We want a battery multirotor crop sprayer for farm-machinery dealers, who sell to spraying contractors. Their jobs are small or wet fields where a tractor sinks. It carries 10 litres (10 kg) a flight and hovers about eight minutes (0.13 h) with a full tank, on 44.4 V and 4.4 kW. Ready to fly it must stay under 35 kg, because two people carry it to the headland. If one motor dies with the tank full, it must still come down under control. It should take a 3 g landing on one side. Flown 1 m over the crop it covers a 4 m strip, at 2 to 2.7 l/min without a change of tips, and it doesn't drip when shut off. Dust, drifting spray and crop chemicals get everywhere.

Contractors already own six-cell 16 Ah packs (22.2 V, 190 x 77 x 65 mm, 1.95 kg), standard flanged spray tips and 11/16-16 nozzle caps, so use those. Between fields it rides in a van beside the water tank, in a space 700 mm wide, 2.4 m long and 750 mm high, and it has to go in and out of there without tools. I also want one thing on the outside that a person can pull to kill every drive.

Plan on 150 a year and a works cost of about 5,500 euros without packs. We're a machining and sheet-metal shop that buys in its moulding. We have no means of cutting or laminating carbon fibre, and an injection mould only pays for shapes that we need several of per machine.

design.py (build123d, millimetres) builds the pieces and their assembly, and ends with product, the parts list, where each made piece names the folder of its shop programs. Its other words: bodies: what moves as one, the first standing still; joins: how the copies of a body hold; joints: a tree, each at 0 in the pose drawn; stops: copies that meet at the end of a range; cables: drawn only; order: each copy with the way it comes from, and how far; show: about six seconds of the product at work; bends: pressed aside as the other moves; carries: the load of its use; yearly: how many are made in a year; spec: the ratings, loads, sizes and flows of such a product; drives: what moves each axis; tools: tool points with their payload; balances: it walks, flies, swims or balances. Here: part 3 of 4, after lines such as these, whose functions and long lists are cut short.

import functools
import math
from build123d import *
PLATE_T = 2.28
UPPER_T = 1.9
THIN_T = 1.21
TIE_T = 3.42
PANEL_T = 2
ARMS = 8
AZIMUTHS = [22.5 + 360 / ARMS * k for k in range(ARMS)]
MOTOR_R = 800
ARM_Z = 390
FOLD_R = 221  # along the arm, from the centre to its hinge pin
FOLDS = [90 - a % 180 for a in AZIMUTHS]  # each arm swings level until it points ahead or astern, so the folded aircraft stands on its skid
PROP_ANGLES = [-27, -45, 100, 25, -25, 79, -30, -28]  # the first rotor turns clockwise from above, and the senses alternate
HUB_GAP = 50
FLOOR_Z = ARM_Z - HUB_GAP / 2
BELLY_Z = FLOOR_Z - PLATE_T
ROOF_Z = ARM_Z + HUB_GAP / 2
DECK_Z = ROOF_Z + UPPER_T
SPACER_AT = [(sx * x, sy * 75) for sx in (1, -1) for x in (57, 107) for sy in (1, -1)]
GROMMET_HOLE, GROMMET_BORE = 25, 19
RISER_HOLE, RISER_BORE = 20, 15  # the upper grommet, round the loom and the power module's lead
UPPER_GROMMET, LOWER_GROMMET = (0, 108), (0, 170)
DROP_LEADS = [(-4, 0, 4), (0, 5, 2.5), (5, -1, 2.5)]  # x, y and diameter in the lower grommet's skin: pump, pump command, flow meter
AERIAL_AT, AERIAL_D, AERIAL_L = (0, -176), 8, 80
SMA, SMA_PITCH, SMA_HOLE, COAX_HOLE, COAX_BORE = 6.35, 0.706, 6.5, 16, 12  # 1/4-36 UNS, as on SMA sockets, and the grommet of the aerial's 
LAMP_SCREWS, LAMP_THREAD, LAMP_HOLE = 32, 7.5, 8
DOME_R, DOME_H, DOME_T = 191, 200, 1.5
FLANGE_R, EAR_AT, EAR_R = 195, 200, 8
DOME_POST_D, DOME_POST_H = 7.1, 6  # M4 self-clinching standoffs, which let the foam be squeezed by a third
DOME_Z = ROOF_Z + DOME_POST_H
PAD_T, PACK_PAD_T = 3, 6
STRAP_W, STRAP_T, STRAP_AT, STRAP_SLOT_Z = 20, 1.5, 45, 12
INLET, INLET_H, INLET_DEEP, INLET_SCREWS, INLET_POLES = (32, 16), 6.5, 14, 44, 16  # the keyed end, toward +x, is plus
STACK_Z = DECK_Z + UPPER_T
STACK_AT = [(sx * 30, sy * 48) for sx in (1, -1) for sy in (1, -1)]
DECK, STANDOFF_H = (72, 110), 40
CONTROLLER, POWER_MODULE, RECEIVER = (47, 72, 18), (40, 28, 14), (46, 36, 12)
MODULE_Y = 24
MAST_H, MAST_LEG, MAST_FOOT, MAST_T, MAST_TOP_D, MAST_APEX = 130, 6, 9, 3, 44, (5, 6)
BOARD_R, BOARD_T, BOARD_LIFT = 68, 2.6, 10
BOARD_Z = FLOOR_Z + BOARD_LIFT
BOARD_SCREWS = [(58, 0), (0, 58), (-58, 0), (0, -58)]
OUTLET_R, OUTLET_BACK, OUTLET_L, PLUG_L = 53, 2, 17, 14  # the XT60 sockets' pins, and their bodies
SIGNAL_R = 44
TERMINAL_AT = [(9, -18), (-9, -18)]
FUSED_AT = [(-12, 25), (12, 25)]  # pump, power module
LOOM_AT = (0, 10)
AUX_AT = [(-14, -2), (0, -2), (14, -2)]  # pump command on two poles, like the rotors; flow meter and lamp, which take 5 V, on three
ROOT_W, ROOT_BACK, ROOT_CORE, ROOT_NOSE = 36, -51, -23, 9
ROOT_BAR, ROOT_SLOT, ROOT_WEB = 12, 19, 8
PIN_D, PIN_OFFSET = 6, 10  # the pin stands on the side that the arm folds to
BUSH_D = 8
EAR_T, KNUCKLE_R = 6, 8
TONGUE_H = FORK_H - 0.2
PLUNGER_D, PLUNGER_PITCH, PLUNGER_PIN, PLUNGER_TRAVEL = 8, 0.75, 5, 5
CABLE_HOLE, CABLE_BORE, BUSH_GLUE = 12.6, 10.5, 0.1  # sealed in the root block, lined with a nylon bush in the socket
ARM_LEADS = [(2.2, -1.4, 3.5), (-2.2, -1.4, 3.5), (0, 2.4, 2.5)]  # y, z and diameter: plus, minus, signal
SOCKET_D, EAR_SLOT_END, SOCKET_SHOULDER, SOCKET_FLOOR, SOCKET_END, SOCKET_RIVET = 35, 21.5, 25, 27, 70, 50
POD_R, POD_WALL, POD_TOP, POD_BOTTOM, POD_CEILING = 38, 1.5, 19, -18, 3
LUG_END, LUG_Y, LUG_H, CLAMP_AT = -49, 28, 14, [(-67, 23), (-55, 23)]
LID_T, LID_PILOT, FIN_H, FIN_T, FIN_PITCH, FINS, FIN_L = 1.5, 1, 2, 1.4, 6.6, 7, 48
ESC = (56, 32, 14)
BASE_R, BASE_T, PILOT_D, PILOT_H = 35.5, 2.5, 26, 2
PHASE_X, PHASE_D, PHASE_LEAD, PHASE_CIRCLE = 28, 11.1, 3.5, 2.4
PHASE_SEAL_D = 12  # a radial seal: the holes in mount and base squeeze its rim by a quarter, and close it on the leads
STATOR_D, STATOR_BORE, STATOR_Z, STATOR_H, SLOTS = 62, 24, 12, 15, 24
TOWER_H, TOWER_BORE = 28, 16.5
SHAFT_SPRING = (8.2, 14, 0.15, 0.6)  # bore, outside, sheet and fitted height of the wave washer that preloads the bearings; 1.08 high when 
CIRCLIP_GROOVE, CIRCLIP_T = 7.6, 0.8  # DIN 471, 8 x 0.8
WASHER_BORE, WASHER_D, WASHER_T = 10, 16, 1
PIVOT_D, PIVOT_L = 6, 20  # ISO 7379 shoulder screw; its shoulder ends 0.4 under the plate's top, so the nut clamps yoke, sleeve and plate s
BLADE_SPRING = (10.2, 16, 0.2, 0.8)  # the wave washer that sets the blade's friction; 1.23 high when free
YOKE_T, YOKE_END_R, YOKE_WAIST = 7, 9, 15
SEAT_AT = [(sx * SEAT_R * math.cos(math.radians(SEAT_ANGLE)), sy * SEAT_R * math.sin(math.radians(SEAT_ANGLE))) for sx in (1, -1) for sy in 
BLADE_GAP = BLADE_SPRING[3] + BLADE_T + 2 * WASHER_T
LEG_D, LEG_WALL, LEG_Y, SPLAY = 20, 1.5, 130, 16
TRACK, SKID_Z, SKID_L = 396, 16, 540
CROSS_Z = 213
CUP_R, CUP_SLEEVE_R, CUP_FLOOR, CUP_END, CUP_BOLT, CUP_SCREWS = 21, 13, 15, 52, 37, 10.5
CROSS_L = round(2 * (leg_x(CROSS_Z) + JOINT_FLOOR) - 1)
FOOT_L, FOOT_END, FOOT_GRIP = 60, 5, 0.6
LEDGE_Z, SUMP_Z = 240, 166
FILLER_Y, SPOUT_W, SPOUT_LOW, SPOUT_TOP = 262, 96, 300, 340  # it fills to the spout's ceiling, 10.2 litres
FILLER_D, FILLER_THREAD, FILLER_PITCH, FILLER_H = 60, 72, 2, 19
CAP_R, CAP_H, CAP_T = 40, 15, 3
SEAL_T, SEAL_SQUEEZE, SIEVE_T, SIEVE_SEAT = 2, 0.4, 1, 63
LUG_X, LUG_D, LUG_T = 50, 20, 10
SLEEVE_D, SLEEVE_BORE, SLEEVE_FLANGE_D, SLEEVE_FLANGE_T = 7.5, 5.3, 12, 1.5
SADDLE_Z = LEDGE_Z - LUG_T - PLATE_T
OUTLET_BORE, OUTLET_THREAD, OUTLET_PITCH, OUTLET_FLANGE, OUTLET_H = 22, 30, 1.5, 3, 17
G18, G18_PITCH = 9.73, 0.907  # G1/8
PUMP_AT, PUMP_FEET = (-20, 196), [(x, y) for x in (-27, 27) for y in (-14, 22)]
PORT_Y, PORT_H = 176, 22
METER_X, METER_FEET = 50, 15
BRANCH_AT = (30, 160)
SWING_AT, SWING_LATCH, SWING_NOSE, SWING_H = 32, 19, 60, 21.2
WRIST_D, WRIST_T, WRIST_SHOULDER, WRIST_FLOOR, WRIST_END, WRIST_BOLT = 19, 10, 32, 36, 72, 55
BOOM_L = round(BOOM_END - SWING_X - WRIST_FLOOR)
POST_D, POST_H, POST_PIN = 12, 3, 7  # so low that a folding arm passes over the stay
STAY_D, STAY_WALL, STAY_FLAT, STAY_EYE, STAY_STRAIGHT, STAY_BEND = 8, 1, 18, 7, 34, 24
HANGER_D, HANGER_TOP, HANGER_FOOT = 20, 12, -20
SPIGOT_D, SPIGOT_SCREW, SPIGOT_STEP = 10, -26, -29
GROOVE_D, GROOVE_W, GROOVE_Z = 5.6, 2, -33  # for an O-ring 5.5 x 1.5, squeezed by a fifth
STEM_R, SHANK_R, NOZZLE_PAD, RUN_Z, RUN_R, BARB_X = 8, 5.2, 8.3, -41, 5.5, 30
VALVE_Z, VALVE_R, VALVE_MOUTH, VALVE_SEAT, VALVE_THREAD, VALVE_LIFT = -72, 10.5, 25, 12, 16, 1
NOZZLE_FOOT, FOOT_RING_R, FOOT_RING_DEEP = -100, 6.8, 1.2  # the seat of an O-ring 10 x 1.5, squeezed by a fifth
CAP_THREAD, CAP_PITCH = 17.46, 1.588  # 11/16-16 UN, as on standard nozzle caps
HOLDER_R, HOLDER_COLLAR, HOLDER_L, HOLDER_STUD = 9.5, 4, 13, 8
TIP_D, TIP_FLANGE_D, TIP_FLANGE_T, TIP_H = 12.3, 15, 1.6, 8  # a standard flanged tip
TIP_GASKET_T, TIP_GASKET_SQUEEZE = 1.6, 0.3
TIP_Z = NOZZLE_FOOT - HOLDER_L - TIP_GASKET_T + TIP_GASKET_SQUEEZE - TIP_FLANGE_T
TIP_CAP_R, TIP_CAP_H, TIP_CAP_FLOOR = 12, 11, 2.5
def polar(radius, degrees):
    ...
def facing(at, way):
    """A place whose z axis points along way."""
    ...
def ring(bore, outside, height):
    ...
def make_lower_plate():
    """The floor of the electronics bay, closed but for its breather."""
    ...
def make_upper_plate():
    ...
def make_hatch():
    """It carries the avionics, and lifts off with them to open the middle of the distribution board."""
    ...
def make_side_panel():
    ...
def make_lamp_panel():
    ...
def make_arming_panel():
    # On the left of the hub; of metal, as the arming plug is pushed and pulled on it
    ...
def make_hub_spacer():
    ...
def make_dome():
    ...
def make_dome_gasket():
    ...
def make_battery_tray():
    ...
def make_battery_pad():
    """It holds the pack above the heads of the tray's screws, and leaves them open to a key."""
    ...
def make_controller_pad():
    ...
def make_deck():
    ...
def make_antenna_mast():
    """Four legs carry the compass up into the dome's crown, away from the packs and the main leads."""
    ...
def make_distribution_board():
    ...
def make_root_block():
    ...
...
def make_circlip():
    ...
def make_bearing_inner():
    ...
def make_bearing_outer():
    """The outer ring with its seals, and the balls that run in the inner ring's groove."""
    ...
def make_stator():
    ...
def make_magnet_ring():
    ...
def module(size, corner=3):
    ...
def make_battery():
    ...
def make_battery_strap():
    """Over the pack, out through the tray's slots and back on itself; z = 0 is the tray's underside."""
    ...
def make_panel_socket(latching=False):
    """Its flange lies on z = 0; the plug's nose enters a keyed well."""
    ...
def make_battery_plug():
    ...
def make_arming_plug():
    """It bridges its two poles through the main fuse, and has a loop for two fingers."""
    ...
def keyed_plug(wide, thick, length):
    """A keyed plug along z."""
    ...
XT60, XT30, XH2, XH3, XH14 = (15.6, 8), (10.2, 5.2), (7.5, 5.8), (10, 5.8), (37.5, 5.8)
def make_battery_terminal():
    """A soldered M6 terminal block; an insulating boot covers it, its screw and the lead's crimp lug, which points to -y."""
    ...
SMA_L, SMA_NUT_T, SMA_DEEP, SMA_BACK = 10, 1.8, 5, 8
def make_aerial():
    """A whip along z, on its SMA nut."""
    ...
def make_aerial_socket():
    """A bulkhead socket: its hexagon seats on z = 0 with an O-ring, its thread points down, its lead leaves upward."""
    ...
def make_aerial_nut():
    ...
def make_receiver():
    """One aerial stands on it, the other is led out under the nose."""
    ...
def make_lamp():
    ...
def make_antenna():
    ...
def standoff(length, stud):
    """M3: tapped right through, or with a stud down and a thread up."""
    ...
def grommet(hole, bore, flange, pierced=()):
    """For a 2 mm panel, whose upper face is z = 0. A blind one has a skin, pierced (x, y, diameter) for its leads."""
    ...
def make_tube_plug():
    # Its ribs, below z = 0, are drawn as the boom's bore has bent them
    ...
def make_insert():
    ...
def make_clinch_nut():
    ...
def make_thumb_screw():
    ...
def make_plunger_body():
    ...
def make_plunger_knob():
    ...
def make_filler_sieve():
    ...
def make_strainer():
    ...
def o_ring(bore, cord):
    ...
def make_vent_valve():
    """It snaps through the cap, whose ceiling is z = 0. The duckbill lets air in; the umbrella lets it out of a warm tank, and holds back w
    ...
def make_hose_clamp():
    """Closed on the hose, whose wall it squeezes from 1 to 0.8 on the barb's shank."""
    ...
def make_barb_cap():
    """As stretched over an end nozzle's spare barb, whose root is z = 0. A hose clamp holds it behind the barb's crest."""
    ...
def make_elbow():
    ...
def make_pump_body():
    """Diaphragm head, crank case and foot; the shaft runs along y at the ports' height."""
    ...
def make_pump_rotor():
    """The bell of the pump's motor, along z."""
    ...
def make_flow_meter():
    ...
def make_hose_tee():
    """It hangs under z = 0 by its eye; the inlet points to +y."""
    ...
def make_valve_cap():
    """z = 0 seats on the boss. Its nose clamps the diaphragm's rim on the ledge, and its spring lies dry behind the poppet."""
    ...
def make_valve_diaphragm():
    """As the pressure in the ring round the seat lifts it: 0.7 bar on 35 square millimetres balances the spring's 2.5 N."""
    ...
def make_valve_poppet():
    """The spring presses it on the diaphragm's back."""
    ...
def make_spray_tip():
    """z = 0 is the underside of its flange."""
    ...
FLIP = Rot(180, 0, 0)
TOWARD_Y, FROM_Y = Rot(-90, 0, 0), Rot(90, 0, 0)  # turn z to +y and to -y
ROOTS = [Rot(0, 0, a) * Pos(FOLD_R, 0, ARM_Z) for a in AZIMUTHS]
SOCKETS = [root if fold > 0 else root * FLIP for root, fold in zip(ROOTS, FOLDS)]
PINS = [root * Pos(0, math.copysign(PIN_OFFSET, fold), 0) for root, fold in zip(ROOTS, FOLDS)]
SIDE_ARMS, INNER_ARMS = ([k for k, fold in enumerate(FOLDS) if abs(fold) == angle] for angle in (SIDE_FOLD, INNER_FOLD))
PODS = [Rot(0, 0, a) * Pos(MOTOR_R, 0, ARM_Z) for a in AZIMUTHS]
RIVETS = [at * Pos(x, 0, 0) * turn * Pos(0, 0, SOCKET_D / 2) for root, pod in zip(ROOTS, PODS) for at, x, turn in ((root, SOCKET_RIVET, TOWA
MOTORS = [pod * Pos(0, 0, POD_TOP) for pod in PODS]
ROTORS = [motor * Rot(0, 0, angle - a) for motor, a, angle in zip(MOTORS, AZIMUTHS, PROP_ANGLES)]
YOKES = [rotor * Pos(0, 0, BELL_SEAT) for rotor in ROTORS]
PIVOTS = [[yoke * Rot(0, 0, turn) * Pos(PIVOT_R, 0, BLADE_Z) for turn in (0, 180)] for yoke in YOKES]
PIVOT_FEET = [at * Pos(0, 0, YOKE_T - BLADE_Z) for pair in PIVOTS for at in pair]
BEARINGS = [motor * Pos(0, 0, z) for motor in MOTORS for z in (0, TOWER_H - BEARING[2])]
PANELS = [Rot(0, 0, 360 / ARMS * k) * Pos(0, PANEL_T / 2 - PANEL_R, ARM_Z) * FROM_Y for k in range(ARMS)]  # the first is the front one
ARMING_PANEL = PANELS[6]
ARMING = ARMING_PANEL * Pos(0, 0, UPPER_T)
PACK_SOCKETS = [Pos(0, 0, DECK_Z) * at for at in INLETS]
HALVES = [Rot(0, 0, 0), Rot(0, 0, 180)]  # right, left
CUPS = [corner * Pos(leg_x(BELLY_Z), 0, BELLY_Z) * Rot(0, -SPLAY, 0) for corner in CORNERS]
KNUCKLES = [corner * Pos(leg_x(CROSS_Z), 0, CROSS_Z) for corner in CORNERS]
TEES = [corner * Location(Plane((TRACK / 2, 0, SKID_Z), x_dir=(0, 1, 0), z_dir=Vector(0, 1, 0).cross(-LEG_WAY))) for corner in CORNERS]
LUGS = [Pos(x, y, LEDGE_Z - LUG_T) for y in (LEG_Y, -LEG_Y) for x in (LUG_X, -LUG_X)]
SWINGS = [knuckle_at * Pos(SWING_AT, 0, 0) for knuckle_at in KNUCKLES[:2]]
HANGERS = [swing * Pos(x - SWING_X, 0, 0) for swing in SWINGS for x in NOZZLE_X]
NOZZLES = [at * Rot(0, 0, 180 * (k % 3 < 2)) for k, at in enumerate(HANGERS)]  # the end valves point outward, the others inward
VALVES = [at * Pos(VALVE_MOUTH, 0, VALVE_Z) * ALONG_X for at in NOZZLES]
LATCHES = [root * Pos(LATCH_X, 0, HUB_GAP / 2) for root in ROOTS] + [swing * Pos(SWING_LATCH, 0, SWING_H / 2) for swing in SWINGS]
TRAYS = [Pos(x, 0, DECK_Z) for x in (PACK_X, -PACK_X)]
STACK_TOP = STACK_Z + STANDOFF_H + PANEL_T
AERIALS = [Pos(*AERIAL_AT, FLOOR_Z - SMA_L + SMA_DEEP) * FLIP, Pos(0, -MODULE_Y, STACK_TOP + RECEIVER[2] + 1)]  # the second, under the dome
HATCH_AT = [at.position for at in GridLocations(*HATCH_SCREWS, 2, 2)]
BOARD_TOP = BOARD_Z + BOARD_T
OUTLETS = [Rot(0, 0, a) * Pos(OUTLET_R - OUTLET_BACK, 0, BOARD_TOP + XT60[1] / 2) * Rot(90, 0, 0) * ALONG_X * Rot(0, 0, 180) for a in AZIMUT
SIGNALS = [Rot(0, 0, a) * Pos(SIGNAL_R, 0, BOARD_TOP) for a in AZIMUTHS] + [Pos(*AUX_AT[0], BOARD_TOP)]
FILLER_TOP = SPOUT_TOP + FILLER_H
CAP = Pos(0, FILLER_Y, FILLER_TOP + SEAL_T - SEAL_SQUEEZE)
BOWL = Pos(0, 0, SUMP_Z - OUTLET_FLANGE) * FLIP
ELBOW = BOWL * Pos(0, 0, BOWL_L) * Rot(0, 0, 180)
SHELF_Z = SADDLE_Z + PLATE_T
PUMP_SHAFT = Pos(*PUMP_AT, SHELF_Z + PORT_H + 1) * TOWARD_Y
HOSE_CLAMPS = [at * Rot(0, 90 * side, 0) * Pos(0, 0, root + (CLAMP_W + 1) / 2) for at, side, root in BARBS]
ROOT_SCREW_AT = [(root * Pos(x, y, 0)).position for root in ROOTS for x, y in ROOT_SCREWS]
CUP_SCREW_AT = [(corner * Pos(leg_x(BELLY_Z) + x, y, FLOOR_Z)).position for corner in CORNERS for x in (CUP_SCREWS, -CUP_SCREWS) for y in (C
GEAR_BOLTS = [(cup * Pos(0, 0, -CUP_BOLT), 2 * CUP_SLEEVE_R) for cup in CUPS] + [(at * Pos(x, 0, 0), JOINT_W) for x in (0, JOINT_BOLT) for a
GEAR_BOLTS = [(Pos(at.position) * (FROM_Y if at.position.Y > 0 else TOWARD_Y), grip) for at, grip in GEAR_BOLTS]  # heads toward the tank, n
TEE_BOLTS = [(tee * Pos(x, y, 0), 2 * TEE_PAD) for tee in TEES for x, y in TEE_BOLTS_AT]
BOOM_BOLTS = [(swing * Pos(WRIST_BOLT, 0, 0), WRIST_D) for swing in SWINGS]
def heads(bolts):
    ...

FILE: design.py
def nuts(bolts):
    return [at * Pos(0, 0, -grip / 2) * FLIP for at, grip in bolts]


def copies(piece, places):
    return [at * piece for at in places]


if __name__ == "__main__":
    plate_screw, m3_screw, m3_short, m4_nut, m3_nut = screw(4, 10), screw(3, 8), screw(3, 6), hexagon_nut(4, locking=True), hexagon_nut(3, locking=False)
    assembly = Compound(children=[
        Pos(0, 0, BELLY_Z) * make_lower_plate(),  # Lower plate-1
        Pos(0, 0, ROOF_Z) * make_upper_plate(),  # Upper plate-1
        *copies(make_root_block(), ROOTS),  # Root block
        *copies(make_hub_spacer(), [Pos(x, y, FLOOR_Z) for x, y in SPACER_AT]),  # Hub spacer
        *copies(plate_screw, [Pos(x, y, BELLY_Z) * FLIP for x, y, *_ in [*ROOT_SCREW_AT, *SPACER_AT, *(at.position for at in SWINGS)]]),  # Lower plate screw
        *copies(plate_screw, [Pos(x, y, DECK_Z) for x, y, _ in ROOT_SCREW_AT]),  # Upper plate screw
        PANELS[0] * make_lamp_panel(),  # Lamp panel-1
        *copies(make_side_panel(), [at for at in PANELS[1:] if at is not ARMING_PANEL]),  # Side panel
        ARMING_PANEL * make_arming_panel(),  # Arming panel-1
        ARMING * make_panel_socket(latching=True),  # Arming socket-1
        *copies(m3_screw, [ARMING_PANEL * Pos(side * INLET_SCREWS / 2, 0, 0) * FLIP for side in (1, -1)]),  # Arming socket screw
        ARMING * Pos(0, 0, INLET_H) * make_arming_plug(),  # Arming plug-1
        PANELS[0] * Pos(0, 0, PANEL_T) * make_lamp(),  # Status lamp-1
        *copies(m3_screw, [PANELS[0] * Pos(side * LAMP_SCREWS / 2, 0, 0) * FLIP for side in (1, -1)]),  # Lamp screw
        Pos(*UPPER_GROMMET, DECK_Z) * grommet(RISER_HOLE, RISER_BORE, 2.5),  # Grommet-1
        Pos(*LOWER_GROMMET, FLOOR_Z) * grommet(GROMMET_HOLE, GROMMET_BORE, 3, DROP_LEADS),  # Sealing grommet-1
        Pos(*AERIAL_AT, DECK_Z) * grommet(COAX_HOLE, COAX_BORE, 2.5),  # Aerial grommet-1
        Pos(*AERIAL_AT, FLOOR_Z) * make_aerial_socket(),  # Aerial socket-1
        Pos(*AERIAL_AT, BELLY_Z) * FLIP * make_aerial_nut(),  # Aerial nut-1
        *copies(make_aerial(), AERIALS),  # Aerial
        *copies(ring(4, DOME_POST_D, DOME_POST_H), [Pos(*polar(EAR_AT, 45 + 90 * k), ROOF_Z) for k in range(4)]),  # Dome post
        *copies(make_clinch_nut(), [Pos(x, y, ROOF_Z) * FLIP for x, y, _ in HATCH_AT]),  # Clinch nut
        Pos(0, 0, DECK_Z) * make_hatch(),  # Hatch-1
        *copies(m3_short, [Pos(x, y, STACK_Z) for x, y, _ in HATCH_AT]),  # Hatch screw
        Pos(0, 0, DECK_Z) * make_dome_gasket(),  # Dome gasket-1
        Pos(0, 0, DOME_Z) * make_dome(),  # Dome-1
        *copies(make_thumb_screw(), [Pos(*polar(EAR_AT, 45 + 90 * k), DOME_Z + DOME_T) for k in range(4)]),  # Thumb screw
        *copies(standoff(BOARD_LIFT, stud=False), [Pos(x, y, FLOOR_Z) for x, y in BOARD_SCREWS]),  # Board standoff
        *copies(m3_short, [Pos(x, y, BELLY_Z) * FLIP for x, y in BOARD_SCREWS]),  # Standoff screw
        *copies(m3_nut, [Pos(x, y, DECK_Z) * FLIP for x, y in STACK_AT]),  # Standoff nut
        Pos(0, 0, BOARD_Z) * make_distribution_board(),  # Distribution board-1
        *copies(m3_short, [Pos(x, y, BOARD_TOP) for x, y in BOARD_SCREWS]),  # Board screw
        *copies(keyed_plug(*XT60, OUTLET_L), OUTLETS),  # Motor socket
        *copies(keyed_plug(*XT60, PLUG_L), [at * Pos(0, 0, OUTLET_L) for at in OUTLETS]),  # Motor plug
        *copies(keyed_plug(*XT30, 6), [Pos(x, y, BOARD_TOP) for x, y in FUSED_AT]),  # Fused socket
        *copies(keyed_plug(*XT30, 9), [Pos(x, y, BOARD_TOP + 6) for x, y in FUSED_AT]),  # Fused plug
        *copies(keyed_plug(*XH2, 10), SIGNALS),  # Signal connector
        *copies(keyed_plug(*XH3, 10), [Pos(*at, BOARD_TOP) for at in AUX_AT[1:]]),  # Accessory connector
        Pos(*LOOM_AT, BOARD_TOP) * keyed_plug(*XH14, 10),  # Loom connector-1
        *copies(make_battery_terminal(), [Pos(x, y, BOARD_TOP) for x, y in TERMINAL_AT]),  # Battery terminal
        *copies(make_panel_socket(), PACK_SOCKETS),  # Battery socket
        *copies(m3_screw, [at * Pos(side * INLET_SCREWS / 2, 0, -UPPER_T) * FLIP for at in PACK_SOCKETS for side in (1, -1)]),  # Battery socket screw
        *copies(make_battery_plug(), [at * Pos(0, 0, INLET_H) for at in PACK_SOCKETS]),  # Battery plug
        *copies(make_battery_tray(), TRAYS),  # Battery tray
        *copies(plate_screw, [Pos(x, y, DECK_Z + THIN_T) for x, y in SPACER_AT]),  # Tray screw
        *copies(make_battery_pad(), [tray * Pos(0, 0, THIN_T) for tray in TRAYS]),  # Battery pad
        *copies(make_battery(), [tray * Pos(0, 0, THIN_T + PACK_PAD_T) for tray in TRAYS]),  # Battery
        *copies(make_battery_strap(), [tray * Pos(0, y, 0) for tray in TRAYS for y in (STRAP_AT, -STRAP_AT)]),  # Battery strap
        Pos(0, 0, STACK_Z) * make_controller_pad(),  # Controller pad-1
        Pos(0, 0, STACK_Z + PAD_T) * module(CONTROLLER),  # Flight controller-1
        *copies(standoff(STANDOFF_H, stud=True), [Pos(x, y, STACK_Z) for x, y in STACK_AT]),  # Stack standoff
        Pos(0, 0, STACK_TOP - PANEL_T) * make_deck(),  # Deck-1
        Pos(0, MODULE_Y, STACK_TOP) * module(POWER_MODULE),  # Power module-1
        Pos(0, -MODULE_Y, STACK_TOP) * make_receiver(),  # Receiver-1
        Pos(0, 0, STACK_TOP) * make_antenna_mast(),  # Antenna mast-1
        *copies(screw(3, 10), [Pos(x, y, STACK_TOP + MAST_T) for x, y in STACK_AT]),  # Deck screw
        Pos(0, 0, STACK_TOP + MAST_H) * make_antenna(),  # Satellite antenna-1
        *copies(make_arm_socket(), [SOCKETS[k] for k in SIDE_ARMS]),  # Arm socket
        *copies(make_inner_arm_socket(), [SOCKETS[k] for k in INNER_ARMS]),  # Inner arm socket
        *copies(ring(PIN_D, BUSH_D, EAR_T), [pin * Pos(0, 0, z) for pin in PINS for z in (TONGUE_H / 2 - EAR_T, -TONGUE_H / 2)]),  # Arm bush
        *copies(make_arm_pin(), [pin * Pos(0, 0, HUB_GAP / 2) for pin in PINS]),  # Arm pin
        *copies(e_clip(PIN_D), [pin * Pos(0, 0, -HUB_GAP / 2 - 0.15) * FLIP * Rot(0, 0, 180) for pin in PINS] + [swing * Pos(0, 0, -SWING_H / 2 - 0.15) * FLIP for swing in SWINGS]),  # Pin clip
        *copies(make_plunger_body(), LATCHES),  # Latch body
        *copies(make_plunger_knob(), LATCHES),  # Latch knob
        *copies(cable_seal(CABLE_HOLE - BUSH_GLUE, ROOT_WEB, ARM_LEADS), [root * Location(Plane.YZ.offset(-KNUCKLE_R - ROOT_WEB)) for root in ROOTS]),  # Root cable bush
        *copies(ring(CABLE_BORE, CABLE_HOLE - BUSH_GLUE, SOCKET_FLOOR - EAR_SLOT_END), [root * Pos(EAR_SLOT_END, 0, 0) * ALONG_X for root in ROOTS]),  # Socket cable bush
        *copies(make_arm_tube(), [root * Pos(SOCKET_FLOOR, 0, 0) for root in ROOTS]),  # Arm tube
        *copies(make_rivet(), RIVETS),  # Arm rivet
        *copies(make_motor_mount(), PODS),  # Motor mount
        *copies(screw(4, 14, button=False), [pod * Pos(x, y, LUG_H / 2) for pod in PODS for x, y in CLAMP_AT]),  # Clamp screw
        *copies(make_mount_lid(), [pod * Pos(0, 0, POD_BOTTOM) for pod in PODS]),  # Mount lid
        *copies(m3_screw, [pod * Pos(x, y, POD_BOTTOM - LID_T) * FLIP for pod in PODS for x, y in LID_SCREWS]),  # Lid screw
        *copies(module(ESC), [pod * Pos(0, 0, POD_BOTTOM + LID_PILOT) for pod in PODS]),  # Speed controller
        *copies(make_motor_base(), MOTORS),  # Motor base
        *copies(plate_screw, [motor * Pos(x, y, -POD_CEILING) * FLIP for motor in MOTORS for x, y in MOTOR_SCREWS]),  # Motor screw
        *copies(cable_seal(PHASE_SEAL_D, POD_CEILING + BASE_T, [(*at, PHASE_LEAD) for at in PHASE_HOLES]), [motor * Pos(PHASE_X, 0, -POD_CEILING) for motor in MOTORS]),  # Phase lead bush
        *copies(make_stator(), [motor * Pos(0, 0, STATOR_Z) for motor in MOTORS]),  # Stator
        *copies(make_bearing_outer(), BEARINGS),  # Bearing outer ring
        *copies(make_bearing_inner(), BEARINGS),  # Bearing inner ring
        *copies(make_motor_bell(), ROTORS),  # Motor bell
        *copies(make_magnet_ring(), [rotor * Pos(0, 0, RING_TOP) for rotor in ROTORS]),  # Magnet ring
        *copies(make_motor_shaft(), ROTORS),  # Motor shaft
        *copies(make_shaft_spacer(), [rotor * Pos(0, 0, TOWER_H) for rotor in ROTORS]),  # Shaft spacer
        *copies(wave_washer(*SHAFT_SPRING), [rotor * Pos(0, 0, TOWER_H + COLLAR_H) for rotor in ROTORS]),  # Bearing spring
        *copies(make_circlip(), [rotor * Pos(0, 0, -CIRCLIP_T) for rotor in ROTORS]),  # Shaft circlip
        *copies(make_prop_yoke(), YOKES),  # Prop yoke
        *copies(screw(3, 12, button=False), [yoke * Pos(x, y, YOKE_T) for yoke in YOKES for x, y in SEAT_AT]),  # Yoke screw
        *copies(make_blade_cw(), [at for pair in PIVOTS[::2] for at in pair]),  # Clockwise blade
        *copies(make_blade_ccw(), [at for pair in PIVOTS[1::2] for at in pair]),  # Anticlockwise blade
        *copies(make_blade_sleeve(), PIVOT_FEET),  # Blade sleeve
        *copies(wave_washer(*BLADE_SPRING), PIVOT_FEET),  # Blade spring
        *copies(ring(WASHER_BORE, WASHER_D, WASHER_T), [at * Pos(0, 0, z) for at in PIVOT_FEET for z in (BLADE_SPRING[3], BLADE_GAP - WASHER_T)]),  # Blade washer
        *copies(make_prop_plate(), [yoke * Pos(0, 0, YOKE_T + BLADE_GAP) for yoke in YOKES]),  # Prop plate

        *copies(make_blade_bolt(), [at * Pos(0, 0, PIVOT_L - YOKE_T) * FLIP for at in PIVOT_FEET]),  # Blade bolt
        *copies(ring(5.3, 10, WASHER_T), [at * Pos(0, 0, BLADE_GAP + TIE_T) for at in PIVOT_FEET]),  # Nut washer
        *copies(hexagon_nut(5, locking=True), [at * Pos(0, 0, BLADE_GAP + TIE_T + WASHER_T) for at in PIVOT_FEET]),  # Blade nut
        *copies(make_leg_socket(), CUPS),  # Leg socket
        *copies(plate_screw, [Pos(at) for at in CUP_SCREW_AT]),  # Leg socket screw
        *copies(make_leg(), [cup * Pos(0, 0, -CUP_FLOOR) * ALONG_X for cup in CUPS]),  # Leg
        *copies(make_boom_knuckle(), KNUCKLES[:2]),  # Boom knuckle
        *copies(make_front_knuckle(), KNUCKLES[2:]),  # Front knuckle
        *copies(make_cross_tube(), [Pos(-CROSS_L / 2, y, CROSS_Z) for y in (LEG_Y, -LEG_Y)]),  # Cross tube
        *copies(make_skid(), [half * Pos(TRACK / 2, -SKID_L / 2, SKID_Z) * Rot(0, -SPLAY, 0) * Rot(0, 0, 90) for half in HALVES]),  # Skid
        *copies(make_tee_half(), [tee * Rot(0, turn, 0) for tee in TEES for turn in (0, 180)]),  # Tee half
        *copies(screw(4, 35, button=False), heads(GEAR_BOLTS + TEE_BOLTS)),  # Gear bolt
        *copies(m4_nut, nuts(GEAR_BOLTS + TEE_BOLTS)),  # Gear nut
        *copies(make_skid_foot(), [facing((x, side * (SKID_L / 2 + FOOT_END - FOOT_L), SKID_Z), (0, side, 0)) for side in (1, -1) for x in (TRACK / 2, -TRACK / 2)]),  # Skid foot
        Location() * make_tank(),  # Tank-1
        *copies(make_tank_lug(), LUGS),  # Tank lug
        *copies(make_insert(), [lug * FLIP for lug in LUGS]),  # Lug insert
        *copies(make_lug_washer(), [lug * Pos(0, 0, -PLATE_T) for lug in LUGS[2:]]),  # Lug washer
        *copies(make_tank_saddle(), [lug * Pos(0, 0, -PLATE_T) for lug in LUGS]),  # Tank saddle
        *copies(make_tank_sleeve(), [lug * Pos(0, 0, SLEEVE_Z - LEDGE_Z + LUG_T) for lug in LUGS]),  # Tank sleeve
        *copies(screw(5, 35, button=False), [lug * Pos(0, 0, SLEEVE_Z - SLEEVE_FLANGE_T - LEDGE_Z + LUG_T) * FLIP for lug in LUGS]),  # Tank bolt
        Pos(0, FILLER_Y, SPOUT_TOP) * make_filler_neck(),  # Filler neck-1
        Pos(0, FILLER_Y, FILLER_TOP - SIEVE_T) * make_filler_sieve(),  # Filler sieve-1
        Pos(0, FILLER_Y, FILLER_TOP) * make_cap_seal(),  # Cap seal-1
        CAP * make_filler_cap(),  # Filler cap-1
        CAP * make_vent_valve(),  # Vent valve-1
        Pos(0, 0, SUMP_Z) * FLIP * make_outlet_neck(),  # Outlet neck-1
        BOWL * Pos(0, 0, BOWL_SEAL / 2) * o_ring(OUTLET_THREAD, 2),  # Bowl O-ring-1
        BOWL * Pos(0, 0, BOWL_DEPTH - SIEVE_T) * make_strainer(),  # Strainer-1
        BOWL * make_strainer_bowl(),  # Strainer bowl-1
        ELBOW * make_elbow(),  # Outlet elbow-1
        Pos(0, 0, SADDLE_Z) * make_pump_plate(),  # Pump plate-1
        Pos(*PUMP_AT, SHELF_Z) * make_pump_body(),  # Pump-1
        PUMP_SHAFT * make_pump_rotor(),  # Pump rotor-1
        *copies(plate_screw, [Pos(x, y, SADDLE_Z) * FLIP for x, y in PUMP_SCREWS]),  # Pump screw
        Pos(METER_X, PORT_Y, SHELF_Z) * make_flow_meter(),  # Flow meter-1
        Pos(*BRANCH_AT, SADDLE_Z) * make_hose_tee(),  # Hose tee-1
        *copies(m3_screw, [Pos(x, y, SADDLE_Z) * FLIP for x, y in METER_SCREWS] + [Pos(*BRANCH_SCREW, SHELF_Z)]),  # Fitting screw
        *copies(make_boom_socket(), [SWINGS[0], SWINGS[1] * FLIP]),  # Boom socket
        *copies(ring(PIN_D, BUSH_D, WRIST_T), [swing * Pos(0, 0, -WRIST_T / 2) for swing in SWINGS]),  # Boom bush
        *copies(make_boom_pin(), [swing * Pos(0, 0, SWING_H / 2) for swing in SWINGS]),  # Boom pin
        *copies(make_boom_tube(), [swing * Pos(WRIST_FLOOR, 0, 0) for swing in SWINGS]),  # Boom tube
        *copies(make_tube_plug(), [swing * Pos(WRIST_FLOOR + BOOM_L, 0, 0) * ALONG_X for swing in SWINGS]),  # Boom plug
        *copies(screw(4, 25, button=False), heads(BOOM_BOLTS)),  # Boom bolt
        *copies(m4_nut, nuts(BOOM_BOLTS)),  # Boom nut
        *copies(make_stay_post(), [swing * Pos(0, 0, FLOOR_Z - CROSS_Z) for swing in SWINGS]),  # Stay post
        *copies(make_boom_stay(), [swing * Pos(0, 0, FLOOR_Z - CROSS_Z + POST_H + STAY_WALL) for swing in SWINGS]),  # Boom stay
        *copies(e_clip(POST_PIN), [swing * Pos(0, 0, FLOOR_Z - CROSS_Z + POST_GROOVE + 0.05) * Rot(0, 0, 180) for swing in SWINGS]),  # Stay clip
        *copies(make_nozzle_hanger(), HANGERS),  # Nozzle hanger
        *copies(screw(4, 30), [at * Pos(0, 0, HANGER_TOP + 2 * STAY_WALL * (k % 3 == 1)) for k, at in enumerate(HANGERS)]),  # Hanger screw
        *copies(make_nozzle_body(), NOZZLES),  # Nozzle body
        *copies(make_valve_cap(), VALVES),  # Drip valve cap
        *copies(make_valve_poppet(), VALVES),  # Drip valve poppet
        *copies(make_valve_diaphragm(), VALVES),  # Drip valve diaphragm
        *copies(o_ring(5.5, 1.5), [at * Pos(0, 0, GROOVE_Z) for at in HANGERS]),  # Hanger O-ring
        *copies(screw(3, 16), [at * Pos(0, -NOZZLE_PAD, SPIGOT_SCREW) * FROM_Y for at in NOZZLES]),  # Nozzle screw
        *copies(o_ring(10, 1.5), [at * Pos(0, 0, NOZZLE_FOOT + FOOT_RING_DEEP / 2) for at in NOZZLES]),  # Holder O-ring
        *copies(make_tip_holder(), [at * Pos(0, 0, NOZZLE_FOOT) for at in NOZZLES]),  # Tip holder
        *copies(ring(7, TIP_FLANGE_D, TIP_GASKET_T), [at * Pos(0, 0, TIP_Z + TIP_FLANGE_T) for at in NOZZLES]),  # Tip gasket
        *copies(make_spray_tip(), [at * Pos(0, 0, TIP_Z) for at in NOZZLES]),  # Spray tip
        *copies(make_tip_cap(), [at * Pos(0, 0, TIP_Z) for at in NOZZLES]),  # Tip cap
        *copies(make_hose_clamp(), HOSE_CLAMPS),  # Hose clamp
        *copies(make_barb_cap(), [at * Pos(BARB_ROOT, 0, RUN_Z) * ALONG_X for at in NOZZLES[2::3]]),  # Barb cap
    ])

# ---------------------------------------------------------------- product


def own(name, k, each=1):
    """The copies of a piece that belong to arm, leg or boom half k."""
    return [f"{name}-{k * each + i + 1}" for i in range(each)]


def every(name, count):
    return own(name, 0, count)


def gather(k, counts):
    return [copy for name, each in counts.items() for copy in own(name, k, each)]


def point(at, *local):
    return [round(v, 3) for v in (at * Pos(*local or (0, 0, 0))).position]


def heading(at, *local):
    return [round(v, 6) for v in ((at * Pos(*local or (0, 0, 1))).position - at.position).normalized()]


def made(name, material, finish, **more):
    return name, {"folder": name.lower().replace(" ", "_"), "material": material, "finish": finish, **more}


def bought(name, what, finish="stainless steel", **more):
    return name, {"bought": what, "finish": finish, **more}


def thread(male, d, pitch, start, end):
    return {"male": male, "d": d, "pitch": pitch, "from": list(start), "to": list(end)}


def sma_thread(male, start, end):
    return [thread(male, SMA, SMA_PITCH, (0, 0, start), (0, 0, end))]


ALU, STAINLESS, HARDENED, ACETAL, NYLON = "aluminium 6061-T6", "stainless steel 303", "stainless steel 420", "acetal (POM)", "PA6-GF30"
BLACK, BRIGHT, DARK, WHITE = "#1b1c20 anodised aluminium", "aluminium", "black plastic", "white plastic"
MOTOR_SET = "frameless brushless outrunner motor 6215, wound stator and magnet ring, 170 KV, 44.4 V, 20 A, 45 A peak"
PLUNGER = "mini index plunger M8x0.75, hardened pin 5, travel 5, with rest position"
PUMP = "diaphragm pump with brushless motor and driver, 44.4 V 3 A, 5.5 l/min, 5.8 bar"
DRIP_VALVE = "diaphragm anti-drip check valve M16x1 with its FKM diaphragm, spring-loaded, opens at 0.7 bar"
INLET_PAIR = "keyed connector pair, two poles, panel mount, 250 A, 500 A peak"
DISCONNECT = "service disconnect, panel socket and latching anti-spark plug with a 250 A 58 V fuse, 500 A peak, IP67"
AERIAL_LEAD = "SMA bulkhead socket with O-ring and nut, on a coaxial lead"
INLET_THREADS = [thread(False, 3, 0.5, (x, 0, 0), (x, 0, INLET_H)) for x in (INLET_SCREWS / 2, -INLET_SCREWS / 2)]

# Screws without a lock nut get medium threadlocker in metal; those in plastics, and the thumb screws, have a nylon patch.
PIECES = dict([
    made("Lower plate", ALU, BLACK), made("Upper plate", ALU, BLACK), made("Hatch", ALU, BLACK), made("Root block", ALU, BLACK), made("Hub spacer", ALU, BLACK),
    made("Side panel", "ASA", DARK), made("Lamp panel", "ASA", DARK), made("Arming panel", ALU, BLACK), made("Deck", "ASA", DARK), made("Antenna mast", "PA12", "grey plastic"),
    made("Dome", "ASA", "#e8522a plastic"), made("Dome gasket", "foam", "black foam"),
    made("Battery tray", "aluminium 5052-H32", BRIGHT), made("Battery pad", "foam", "black foam"), made("Controller pad", "foam", "black foam"),
    made("Distribution board", "FR4", "green"),
    made("Arm socket", ALU, BRIGHT), made("Inner arm socket", ALU, BRIGHT), made("Arm pin", HARDENED, "stainless steel"), made("Arm tube", ALU, BLACK),
    made("Motor mount", ALU, BLACK), made("Mount lid", ALU, BLACK), made("Motor base", ALU, BLACK), made("Motor bell", "aluminium 7075-T6", BLACK),
    made("Motor shaft", HARDENED, "stainless steel"), made("Shaft spacer", STAINLESS, "stainless steel"),
    made("Prop yoke", "aluminium 7075-T6", BLACK), made("Prop plate", ALU, BLACK), made("Blade sleeve", STAINLESS, "stainless steel"),
    ("Clockwise blade", made("Blade cw", NYLON, DARK)[1]), ("Anticlockwise blade", made("Blade ccw", NYLON, DARK)[1]),
    made("Leg socket", ALU, BLACK), made("Leg", ALU, BLACK), made("Cross tube", ALU, BLACK), made("Skid", ALU, BLACK),
    made("Front knuckle", ALU, BLACK), made("Boom knuckle", ALU, BLACK), made("Tee half", NYLON, DARK), made("Skid foot", "rubber EPDM", "black rubber"),
    made("Tank", "HDPE", WHITE), made("Tank lug", "HDPE", WHITE), made("Lug washer", ALU, BRIGHT), made("Tank sleeve", ALU, BRIGHT), made("Tank saddle", "rubber EPDM", "black rubber"),
    made("Filler neck", "HDPE", WHITE, threads=[thread(True, FILLER_THREAD, FILLER_PITCH, (0, 0, OUTLET_FLANGE + 2 * FILLER_PITCH), (0, 0, FILLER_H))]),
    made("Filler cap", "PP", DARK, threads=[thread(False, FILLER_THREAD, FILLER_PITCH, (0, 0, -CAP_RELIEF), (0, 0, CAP_T - CAP_H - 2))]),
    made("Cap seal", "rubber FKM", "black rubber"),
    made("Outlet neck", "HDPE", WHITE, threads=[thread(True, OUTLET_THREAD, OUTLET_PITCH, (0, 0, OUTLET_FLANGE + 2 * OUTLET_PITCH), (0, 0, OUTLET_H))]),
    made("Strainer bowl", ACETAL, "#6a6d5c plastic", threads=[thread(False, OUTLET_THREAD, OUTLET_PITCH, (0, 0, BOWL_SEAL), (0, 0, BOWL_RELIEF))]),
    made("Pump plate", ALU, BLACK),
    made("Boom socket", ALU, BLACK), made("Boom pin", HARDENED, "stainless steel"), made("Boom tube", "aluminium 7075-T6", BLACK),
    made("Stay post", STAINLESS, "stainless steel"), made("Boom stay", "aluminium 5052-H32", "#1b1c20 paint"),
    made("Nozzle hanger", ALU, BRIGHT),
    made("Nozzle body", ACETAL, DARK, threads=[thread(False, d, pitch, at, Vector(at) + Vector(way) * depth) for at, way, d, pitch, depth in NOZZLE_THREADS]),
    made("Tip holder", ACETAL, DARK, threads=[thread(True, G18, G18_PITCH, (0, 0, STUD_RELIEF), (0, 0, HOLDER_STUD)), thread(True, CAP_THREAD, CAP_PITCH, (0, 0, -HOLDER_COLLAR - CAP_RUN_OUT), (0, 0, -HOLDER_L))]),
    made("Tip cap", ACETAL, DARK, threads=[thread(False, CAP_THREAD, CAP_PITCH, (0, 0, TIP_CAP_H), (0, 0, TIP_CAP_RELIEF))]),
    *(bought(name, "ISO7380 M4x10") for name in ("Lower plate screw", "Upper plate screw", "Tray screw", "Motor screw", "Leg socket screw", "Pump screw")),
    *(bought(name, "ISO7380 M3x6") for name in ("Hatch screw", "Board screw", "Standoff screw")),
    *(bought(name, "ISO7380 M3x8") for name in ("Battery socket screw", "Arming socket screw", "Lid screw", "Fitting screw", "Lamp screw")),
    *(bought(name, "ISO10511 M4") for name in ("Gear nut", "Boom nut")),
    bought("Standoff nut", "ISO4032 M3"), bought("Deck screw", "ISO7380 M3x10"), bought("Clamp screw", "ISO4762 M4x14"), bought("Yoke screw", "ISO4762 M3x12"),
    bought("Blade nut", "ISO7040 M5"), bought("Nut washer", "ISO7089 M5"), bought("Nozzle screw", "ISO7380 M3x16"), bought("Gear bolt", "ISO4762 M4x35"), bought("Tank bolt", "ISO4762 M5x35"),
    bought("Boom bolt", "ISO4762 M4x25"), bought("Hanger screw", "ISO7380 M4x30"), bought("Clinch nut", "CLINCH M3"), bought("Dome post", "STANDOFF M4x6"), bought("Lug insert", "INSERT M5x8", "brass"),
    bought("Pin clip", "DIN6799 5"), bought("Stay clip", "DIN6799 6"),
    bought("Arm rivet", "blind rivet 4 x 8, dome, aluminium, grip 3 to 5", BRIGHT, material="aluminium AlMg3.5", grams=0.7, set=True),
    *(bought(f"{name} O-ring", f"ORING {size}", "black rubber", material="rubber FKM") for name, size in (("Bowl", "30x2"), ("Hanger", "5.5x1.5"), ("Holder", "10x1.5"))),
    bought("Blade bolt", "shoulder screw 6 x 20, M5, ISO 7379, 12.9, zinc flake coated", "zinc steel", material="alloy steel 12.9", grams=8.2, threads=[thread(True, 5, 0.8, (0, 0, -2.4), (0, 0, -9.5))]),
    bought("Bearing inner ring", "BEARING 698"), bought("Bearing outer ring", "BEARING 698"),
    bought("Shaft circlip", "shaft circlip DIN 471 8 x 0.8, groove 7.6 x 0.9", material="stainless spring steel 301", grams=0.24, flexible=True),
    bought("Thumb screw", "knurled thumb screw M4 x 8, with collar, head 16 x 9.5, with locking patch", material=STAINLESS, grams=8.4, threads=[thread(True, 4, 0.7, (0, 0, 0), (0, 0, -8))]),
    bought("Board standoff", "hexagon standoff M3 x 10, female-female, 5.5 across flats, brass", "brass", material="brass", grams=1.8,
           threads=[thread(False, 3, 0.5, (0, 0, z), (0, 0, BOARD_LIFT / 2)) for z in (0, BOARD_LIFT)]),
    bought("Stack standoff", "male-female hexagon standoff M3 x 40 + 6, 5.5 across flats, aluminium", BRIGHT, material="aluminium", grams=2.8,
           threads=[thread(True, 3, 0.5, (0, 0, -0.75), (0, 0, -6)), thread(False, 3, 0.5, (0, 0, STANDOFF_H), (0, 0, STANDOFF_H - 6))]),
    bought("Grommet", "rubber grommet for a 20 mm hole, 20 x 15, 2 mm panel", "black rubber", material="rubber", grams=2, flexible=True),
    bought("Sealing grommet", "rubber grommet, blind, for a 25 mm hole, 25 x 19, 2 mm panel", "black rubber", material="rubber", grams=3.4, flexible=True),
    bought("Aerial grommet", "rubber grommet for a 16 mm hole, 16 x 12, 2 mm panel", "black rubber", material="rubber", grams=1.44, flexible=True),
    bought("Arm bush", "wrapped composite bush 6 x 8 x 6", "bronze", material="bronze with PTFE lining", grams=1),
    bought("Boom bush", "wrapped composite bush 6 x 8 x 10", "bronze", material="bronze with PTFE lining", grams=1.7),
    bought("Root cable bush", "slit three-hole cable seal 12.5 x 8, for leads of 3.5, 3.5 and 2.5", "black rubber", material="rubber EPDM", grams=0.9),
    bought("Socket cable bush", "nylon sleeve bush 10.5 x 12.5 x 5.5", DARK, material="PA6", grams=0.2),
    bought("Phase lead bush", "slit three-hole cable seal 12 x 5.5, for leads of 3.5", "black rubber", material="rubber EPDM", grams=0.5),
    bought("Boom plug", "ribbed end plug for 14 x 1 tube", DARK, material="LDPE", grams=0.8),
    bought("Blade washer", "shim ring 10 x 16 x 1, stainless steel, DIN 988", material="stainless steel 304", grams=0.96),
    bought("Blade spring", "wave spring washer 10 x 16 x 0.2, for 10 mm shaft, 30 N", material="stainless spring steel 301", grams=0.19, flexible=True),
    bought("Bearing spring", "wave spring washer 8 x 14 x 0.15, for 8 mm shaft, 25 N", material="stainless spring steel 301", grams=0.12, flexible=True),
    bought("Latch body", PLUNGER, material=STAINLESS, grams=4, threads=[thread(True, PLUNGER_D, PLUNGER_PITCH, (0, 0, 0), (0, 0, -5))]),
    bought("Latch knob", PLUNGER, DARK, material="steel pin with a PA6 knob", grams=7),
    bought("Stator", MOTOR_SET, "copper", material="electrical steel and copper", grams=205),
    bought("Magnet ring", MOTOR_SET, "nickel", material="steel with NdFeB magnets", grams=76),
    bought("Speed controller", "potted brushless speed controller, 44.4 V, 60 A, with sockets for bullet and signal plugs", "dark grey plastic", grams=60),
    bought("Battery", "lithium polymer battery pack 6S, 22.2 V 16 Ah, 15 C, 30 C peak, with protection and thermistor", "#3a4660 plastic", grams=1950),
    bought("Battery strap", "hook-and-loop strap 20 x 300", "black fabric", material="fabric", grams=6, flexible=True),
    bought("Battery socket", INLET_PAIR, DARK, material="PA6", grams=28, threads=INLET_THREADS),
    bought("Battery plug", INLET_PAIR, "red plastic", material="PA6", grams=22),
    bought("Battery terminal", "soldered screw terminal M6, 35 pins, with crimp lug and insulating boot, 250 A, 450 A peak", "black rubber", material="brass", grams=22),
    bought("Arming socket", DISCONNECT, DARK, material="PA6-GF30 V0", grams=28, threads=INLET_THREADS),
    bought("Arming plug", DISCONNECT, "red plastic", material="PA6-GF30 V0", grams=60),
    *(bought(f"Motor {half}", "XT60 connector pair, two poles, 30 A, 60 A peak", "yellow plastic", material="PA6", grams=4) for half in ("socket", "plug")),
    *(bought(f"Fused {half}", "XT30 connector pair, two poles, 15 A", "yellow plastic", material="PA6", grams=1) for half in ("socket", "plug")),
    bought("Signal connector", "JST XH header with its plug, 2 poles", WHITE, material="PA6", grams=0.4),
    bought("Accessory connector", "JST XH header with its plug, 3 poles", WHITE, material="PA6", grams=0.6),
    bought("Loom connector", "JST XH header with its plug, 14 poles", WHITE, material="PA6", grams=2.5),
    bought("Flight controller", "flight controller module with gyroscopes, accelerometers and barometer, 5 V 3 W", "dark grey paint", material="aluminium", grams=85),
    bought("Power module", "power module, 44.4 V to 5 V 3 A, with voltage sensing", "dark grey paint", material="aluminium", grams=30),
    bought("Receiver", "radio receiver module 2.4 GHz, 12 channels, two aerial inputs, 5 V 1 W", "grey plastic", material="ABS", grams=20, threads=sma_thread(True, RECEIVER[2], RECEIVER[2] + SMA_DEEP + 1)),
    bought("Aerial", "whip aerial 2.4 GHz, SMA, 80 long", DARK, material="TPU", grams=6, threads=sma_thread(False, 0, SMA_DEEP)),
    bought("Aerial socket", AERIAL_LEAD, "brass", material="brass", grams=3, threads=sma_thread(True, 0, -SMA_L)),
    bought("Aerial nut", AERIAL_LEAD, "brass", material="brass", grams=0.4, threads=sma_thread(False, 0, SMA_NUT_T)),
    bought("Satellite antenna", "satellite receiver module with compass, 5 V 0.5 W", DARK, material="ABS", grams=42),
    bought("Status lamp", "LED status lamp module, 5 V 1 W", WHITE, material="PC", grams=8, threads=[thread(False, 3, 0.5, (x, 0, 0), (x, 0, LAMP_THREAD)) for x in (LAMP_SCREWS / 2, -LAMP_SCREWS / 2)]),
    bought("Filler sieve", "filler sieve 59 x 30, 50 mesh", WHITE, material="PP", grams=7),
    bought("Strainer", "suction strainer basket 27 x 28, 80 mesh", "blue plastic", material="PP", grams=2),
    bought("Outlet elbow", "push-in elbow G1/8, 8 mm tube, swivelling, 10 bar", DARK, material="PBT", grams=14, threads=[thread(True, G18, G18_PITCH, (0, 0, 0), (0, 0, -6))]),
    bought("Pump", PUMP, DARK, material=NYLON, grams=235, threads=[thread(False, 4, 0.7, (x, y, 0), (x, y, 7)) for x, y in PUMP_FEET]),
    bought("Pump rotor", PUMP, "dark grey paint", material="aluminium", grams=65),
    bought("Flow meter", "turbine flow meter, 0.3 to 6 l/min, 5 V, barbs for 8 mm hose", DARK, material=ACETAL, grams=25, threads=[thread(False, 3, 0.5, (0, y, 0), (0, y, 6)) for y in (METER_FEET, -METER_FEET)]),
    bought("Hose tee", "push-in tee for 8 mm tube, with an M3 mounting eye", DARK, material="PBT", grams=14, threads=[thread(False, 3, 0.5, (0, BRANCH_SCREW[1] - BRANCH_AT[1], 0), (0, BRANCH_SCREW[1] - BRANCH_AT[1], -10))]),
    bought("Drip valve cap", DRIP_VALVE, DARK, material=ACETAL, grams=9, threads=[thread(True, VALVE_THREAD, 1, (0, 0, 0), (0, 0, -5))]),
    bought("Drip valve poppet", DRIP_VALVE, "grey plastic", material=ACETAL, grams=1),
    bought("Drip valve diaphragm", DRIP_VALVE, "black rubber", material="rubber FKM", grams=0.3),
    bought("Spray tip", "flat fan spray tip 110-015, 0.6 l/min at 3 bar", "dark grey plastic", material=ACETAL, grams=1),
    bought("Tip gasket", "nozzle cap gasket 7 x 15 x 1.6", "black rubber", material="rubber FKM", grams=0.4),
    bought("Vent valve", "duckbill and umbrella vent valve for a 5 mm hole, 3 mm panel, in at 2 mbar, out at 10 mbar", "black rubber", material="rubber FKM", grams=0.6),
    bought("Hose clamp", "stepless ear clamp 8.7 for 8 mm hose, 5 wide", material="stainless steel 304", grams=0.9),
    bought("Barb cap", "rubber end cap 6 x 15, wall 1, for the barb of an 8 x 6 hose", "black rubber", material="rubber FKM", grams=0.7),
])

ARM_PIECES = {"Arm bush": 2, "Arm tube": 1, "Arm rivet": 3, "Motor mount": 1, "Clamp screw": 2, "Mount lid": 1, "Lid screw": 4, "Speed controller": 1,
              "Motor base": 1, "Motor screw": 4, "Stator": 1, "Bearing outer ring": 2, "Socket cable bush": 1, "Phase lead bush": 1}
ROTOR_PIECES = {"Motor bell": 1, "Magnet ring": 1, "Motor shaft": 1, "Shaft spacer": 1, "Bearing spring": 1, "Shaft circlip": 1, "Bearing inner ring": 2, "Prop yoke": 1, "Yoke screw": 4,
                "Blade sleeve": 2, "Blade spring": 2, "Blade washer": 4, "Prop plate": 1, "Blade bolt": 2, "Nut washer": 2, "Blade nut": 2}
BOOM_PIECES = {"Boom socket": 1, "Boom bush": 1, "Boom tube": 1, "Boom bolt": 1, "Boom nut": 1, "Boom stay": 1, "Nozzle hanger": 3, "Hanger screw": 3, "Nozzle body": 3,
               "Drip valve cap": 3, "Hanger O-ring": 3, "Nozzle screw": 3, "Holder O-ring": 3, "Tip holder": 3, "Tip gasket": 3, "Tip cap": 3, "Spray tip": 3,
               "Hose clamp": 6, "Barb cap": 1, "Boom plug": 1}
SIDES = ["right", "left"]
BLADES = [own("Anticlockwise blade" if k % 2 else "Clockwise blade", k // 2, 2) for k in range(ARMS)]
NOZZLE_BODIES = every("Nozzle body", len(NOZZLES))
ARM_SOCKETS = {k: f"{name}-{j + 1}" for name, arms in (("Arm socket", SIDE_ARMS), ("Inner arm socket", INNER_ARMS)) for j, k in enumerate(arms)}
# At 30 kg each rotor lifts 37 N at 4000 rpm with 1.07 N m. At 5500 rpm it gives 71 N with 2 N m, and the eight 1.9 times the weight. Full throttle is 6100 rpm and 44 A.
ROTOR_RPM, HOVER_TORQUE, PEAK_TORQUE = 5500, 1.1, 2.5  # 0.056 N m an ampere, at 20 and at 45 A
BLADE_STOWED = 86


def stowed(arms):
    """Each yoke lies across its arm, and its blades point to the hub."""
    return {name: angle for k in arms for name, angle in ((f"rotor {k + 1}", (AZIMUTHS[k] + 90 - PROP_ANGLES[k]) % 360), (f"blade {k + 1}a", BLADE_STOWED), (f"blade {k + 1}b", -BLADE_STOWED))}


def folded(arms):
    return {f"arm fold {k + 1}": abs(FOLDS[k]) for k in arms}


def unlatched(arms, travel=PLUNGER_TRAVEL):
    return {f"arm latch {k + 1}": travel for k in arms}


bodies, joints, stops, drives, joins = {"frame": []}, [], [], [], []
for k, (fold, motor) in enumerate(zip(FOLDS, MOTORS)):
    n, socket = k + 1, ARM_SOCKETS[k]
    bodies |= {f"arm {n}": [socket, *gather(k, ARM_PIECES)], f"rotor {n}": gather(k, ROTOR_PIECES), f"arm latch {n}": own("Latch knob", k)}
    bundle = [j for j in range(ARMS) if (AZIMUTHS[j] < 180) == (AZIMUTHS[k] < 180)]  # the four arms that come to lie side by side; the inner two go first
    first = [j for j in bundle if j in INNER_ARMS and k in SIDE_ARMS]
    joints += [
        {"name": f"arm latch {n}", "type": "slide", "on": "frame", "moves": f"arm latch {n}", "at": point(LATCHES[k]), "axis": [0, 0, 1], "range": [0, PLUNGER_TRAVEL]},
        {"name": f"arm fold {n}", "type": "hinge", "on": "frame", "moves": f"arm {n}", "at": point(PINS[k]), "axis": [0, 0, math.copysign(1, fold)], "range": [0, abs(fold)],
         "after": {**stowed(bundle), **unlatched([k, *first]), **folded(first)}, "holds_by": [f"Latch knob-{n}", socket]},
        {"name": f"rotor {n}", "type": "hinge", "on": f"arm {n}", "moves": f"rotor {n}", "at": point(motor, 0, 0, TOWER_H / 2), "axis": [0, 0, 1]}]
    stops += [{"joint": f"arm fold {n}", "at": at, "between": [socket, f"Root block-{n}"]} for at in (0, abs(fold))]
    drives.append({"joint": f"rotor {n}", "by": [f"Stator-{n}", f"Magnet ring-{n}"], "rated": HOVER_TORQUE, "peak": PEAK_TORQUE, "speed": 6 * ROTOR_RPM})
    for j, name in enumerate((f"blade {n}a", f"blade {n}b")):
        bodies[name] = [BLADES[k][j]]
        joints.append({"name": name, "type": "hinge", "on": f"rotor {n}", "moves": name, "at": point(PIVOTS[k][j]), "axis": [0, 0, 1], "range": [-BLADE_SWING, BLADE_SWING],
                       "holds_by": [own("Blade washer", k, 4)[2 * j], BLADES[k][j]]})
    joins += [[f"Arm tube-{n}", socket, "glue"], [f"Motor mount-{n}", f"Arm tube-{n}", "clamp"], [f"Speed controller-{n}", f"Mount lid-{n}", "glue"],
              [f"Stator-{n}", f"Motor base-{n}", "glue"], [f"Magnet ring-{n}", f"Motor bell-{n}", "glue"], [f"Motor shaft-{n}", f"Motor bell-{n}", "press"],
              [f"Motor socket-{n}", "Distribution board-1", "solder"], [f"Phase lead bush-{n}", f"Motor mount-{n}", "press"],
              *([f"{bush}-{n}", seat, "glue"] for bush, seat in (("Root cable bush", f"Root block-{n}"), ("Socket cable bush", socket))),
              *([copy, seat, "press"] for name, seat in (("Arm bush", socket), ("Bearing outer ring", f"Motor base-{n}")) for copy in own(name, k, 2))]
for k, side in enumerate(SIDES):
    n, latch = k + 1, LATCHES[ARMS + k]
    bodies |= {f"boom {side}": gather(k, BOOM_PIECES), f"boom latch {side}": own("Latch knob", ARMS + k)}
    joints += [
        {"name": f"boom latch {side}", "type": "slide", "on": "frame", "moves": f"boom latch {side}", "at": point(latch), "axis": [0, 0, 1], "range": [0, PLUNGER_TRAVEL]},
        {"name": f"boom fold {side}", "type": "hinge", "on": "frame", "moves": f"boom {side}", "at": point(SWINGS[k]), "axis": [0, 0, 1 - 2 * k], "range": [0, 90],
         "after": {f"boom latch {side}": PLUNGER_TRAVEL}, "holds_by": [f"Latch knob-{ARMS + n}", f"Boom socket-{n}"]}]
    stops += [{"joint": f"boom fold {side}", "at": at, "between": [f"Boom socket-{n}", f"Boom knuckle-{n}"]} for at in (0, 90)]
    joins += [[f"Boom tube-{n}", f"Boom socket-{n}", "glue"], [f"Boom bush-{n}", f"Boom socket-{n}", "press"], [f"Boom plug-{n}", f"Boom tube-{n}", "press"],
              [f"Barb cap-{n}", f"Nozzle body-{3 * n}", "snap"], [f"Hose clamp-{6 * n}", f"Barb cap-{n}", "press"],  # the clamp's ear is squeezed shut
              [f"Battery pad-{n}", f"Battery tray-{n}", "glue"],
              *([strap, other, "tie"] for strap in own("Battery strap", k, 2) for other in (f"Battery tray-{n}", f"Battery-{n}"))]  # closed by hook and loop
for k, valve in enumerate(VALVES):
    n = k + 1
    bodies[f"drip valve {n}"] = gather(k, {"Drip valve poppet": 1, "Drip valve diaphragm": 1})
    joints.append({"name": f"drip valve {n}", "type": "slide", "on": f"boom {SIDES[k // 3]}", "moves": f"drip valve {n}", "at": point(valve), "axis": heading(valve), "range": [-VALVE_LIFT, 0], "holds_by": "load"})
for k in range(4):
    n = k + 1
    joins += [[f"Tank lug-{n}", "Tank-1", "weld"], [f"Clinch nut-{n}", "Upper plate-1", "press"], [f"Dome post-{n}", "Upper plate-1", "press"], [f"Skid foot-{n}", f"Skid-{k % 2 + 1}", "press"],
              [f"Lug insert-{n}", f"Tank lug-{n}", "press"]]  # the knurled insert is melted in
bodies |= {"pump rotor": ["Pump rotor-1"], "filler cap": ["Filler cap-1", "Cap seal-1", "Vent valve-1"]}
joints += [{"name": "pump", "type": "hinge", "on": "frame", "moves": "pump rotor", "at": point(PUMP_SHAFT, 0, 0, 25), "axis": [0, 1, 0]},
           {"name": "filler cap", "type": "screw", "on": "frame", "moves": "filler cap", "at": [0, FILLER_Y, FILLER_TOP], "axis": [0, 0, 1], "pitch": FILLER_PITCH, "range": [0, 1800], "comes_out": True}]
drives.append({"joint": "pump", "by": ["Pump-1", "Pump rotor-1"], "rated": 0.2, "peak": 0.3, "speed": 6 * 4000})
BOARD_PARTS = every("Fused socket", 2) + every("Signal connector", len(SIGNALS)) + every("Accessory connector", 2) + ["Loom connector-1"] + every("Battery terminal", 2)
joins += [*([copy, "Distribution board-1", "solder"] for copy in BOARD_PARTS), ["Filler neck-1", "Tank-1", "weld"], ["Outlet neck-1", "Tank-1", "weld"],
          ["Controller pad-1", "Hatch-1", "glue"], ["Flight controller-1", "Controller pad-1", "glue"], ["Power module-1", "Deck-1", "glue"], ["Receiver-1", "Deck-1", "glue"],
          ["Satellite antenna-1", "Antenna mast-1", "glue"], ["Dome gasket-1", "Dome-1", "glue"], ["Cap seal-1", "Filler cap-1", "press"],
          ["Sealing grommet-1", "Lower plate-1", "snap"], ["Grommet-1", "Upper plate-1", "snap"], ["Aerial grommet-1", "Upper plate-1", "snap"], ["Vent valve-1", "Filler cap-1", "snap"],
          ["Arming plug-1", "Arming socket-1", "snap"]]

# Electrics
# 44.4 V, 100 A in a loaded hover, 360 A at full throttle: two like packs, 16 mm2 leads in pairs, keyed plugs, terminals of the distribution board.
#   Board plus is the right pack's plus, board minus the left pack's minus. The link between their other poles runs through the arming plug and its 250 A fuse, which bears 360 A for a minute.
#   The arming plug, outside on the left, goes in last, when the dome is shut. One pull cuts every drive, but only with the propellers at rest: while they turn it can't be reached safely, so the transmitter's switch has to disarm the drives first.
#   Rotors 1 to 8, 45 A peak each: 40 A 58 V blade fuse soldered into the board (it bears 45 A for minutes), XT60 socket, two 14 AWG leads through the arm, 60 A speed controller in the mount,
#   three 14 AWG phase leads to the stator. A short in one arm opens its own fuse, and seven rotors fly on. Sensorless; no brakes.
#   An arm's leads unplug at its controller and are drawn out toward the hub. The plugs at the bought controllers and modules aren't drawn
#   Pump, 3 A: 5 A fuse, XT30 socket, twin lead to its own driver.  Power module: 2 A fuse, XT30 socket, twin lead.
# 5 V, 3 A: power module, flight controller; from there to receiver and satellite antenna, and by the loom and the board to flow meter and lamp.
# Signals: flight controller, loom, board, then one lead each to the speed controllers, pump, flow meter and lamp. The transmitter's switch disarms all drives.
#   Rotor and pump commands have two-pole plugs (signal, ground); flow meter and lamp three-pole ones (signal, 5 V, ground), so no command lead fits a socket that carries 5 V.
# Radio: one aerial on the receiver, above the packs; one under the nose, on a coaxial lead.
X, Y, Z = (1, 0, 0), (0, 1, 0), (0, 0, 1)
NX, NY, NZ = (-1, 0, 0), (0, -1, 0), (0, 0, -1)
RED_LEAD, BLACK_LEAD, GREY_LEAD, HOSE = "red rubber", "black rubber", "grey rubber", "#c9cfcf plastic"


def via(body, at, *stations):
    return [[body, point(at, *spot), heading(at, *way)] for spot, way in stations]


def cable(d, finish, *runs):
    return {"d": d, "finish": finish, "through": [station for run in runs for station in run]}


def lead(d, finish, *stations):
    """A cable that stays on the frame."""
    return cable(d, finish, via("frame", Location(), *stations))


cables = []
PLUG_END, PLUG_Z, SIGNAL_Z = OUTLET_R - OUTLET_BACK + OUTLET_L + PLUG_L - FOLD_R, BOARD_TOP + XT60[1] / 2 - ARM_Z, BOARD_TOP + 10
ESC_X, ESC_Z = MOTOR_R - FOLD_R - ESC[0] / 2, POD_BOTTOM + LID_PILOT + ESC[2]
SLACK = [(130 + 62 * k, 9 * (-1) ** (k + 1)) for k in range(6)]  # the leads lie in waves in the tube, and give the 12 mm that the fold draws out
PHASE_LOOPS = [(15.5, 2), (19.5, 1), (24, 2)]  # radius and height at which each phase lead lies round the pocket, so that the lid comes down 30 mm with its plugs on

for k, (root, pod) in enumerate(zip(ROOTS, PODS)):
    arm = f"arm {k + 1}"
    for (y, z, d), colour in zip(ARM_LEADS, (RED_LEAD, BLACK_LEAD, GREY_LEAD)):
        start = ([((PLUG_END, 1.6 * y, PLUG_Z), X), ((-95, 1.6 * y, 10), X)] if y else
                 [((SIGNAL_R - FOLD_R, 0, SIGNAL_Z - ARM_Z), Z), ((SIGNAL_R + 14 - FOLD_R, 0, 11), X), ((-95, 0, 18), X)])
        cables.append(cable(d, colour, via("frame", root, *start, *(((x, y, z), X) for x in (ROOT_BACK, -KNUCKLE_R))),
                            via(arm, root, *(((x, y, z + wave), X) for x, wave in ((EAR_SLOT_END, 0), (SOCKET_END, 0), *SLACK)), *(((x, 2 * y, z / 2 - 7.3), X) for x in (ESC_X - 40, ESC_X)))))
    for (x, y), (r, z) in zip(PHASE_HOLES, PHASE_LOOPS):
        cables.append(cable(PHASE_LEAD, BLACK_LEAD, via(arm, pod, ((PHASE_X + x - 1.2, y, POD_TOP + STATOR_Z - 3), (0.4, 0, -1)), *(((PHASE_X + x, y, top), NZ) for top in (POD_TOP + BASE_T, POD_TOP - POD_CEILING)),
                                                       ((*polar(r, 35), z), (*polar(1, 135), 0)), ((*polar(r, 175), 11), (*polar(1, 265), 0)), ((1 - r, -12, ESC_Z), NZ))))

MAIN_LEAD, MAIN_BEND, PACK_LEADS = 8, 25, 5
CROSSING = [(42, -126, 15, 0), (39, -134, 3, 0.6)]  # x, y, rise and slant: a pack's two leads make half a twist, so that their field at the compass cancels that of the others
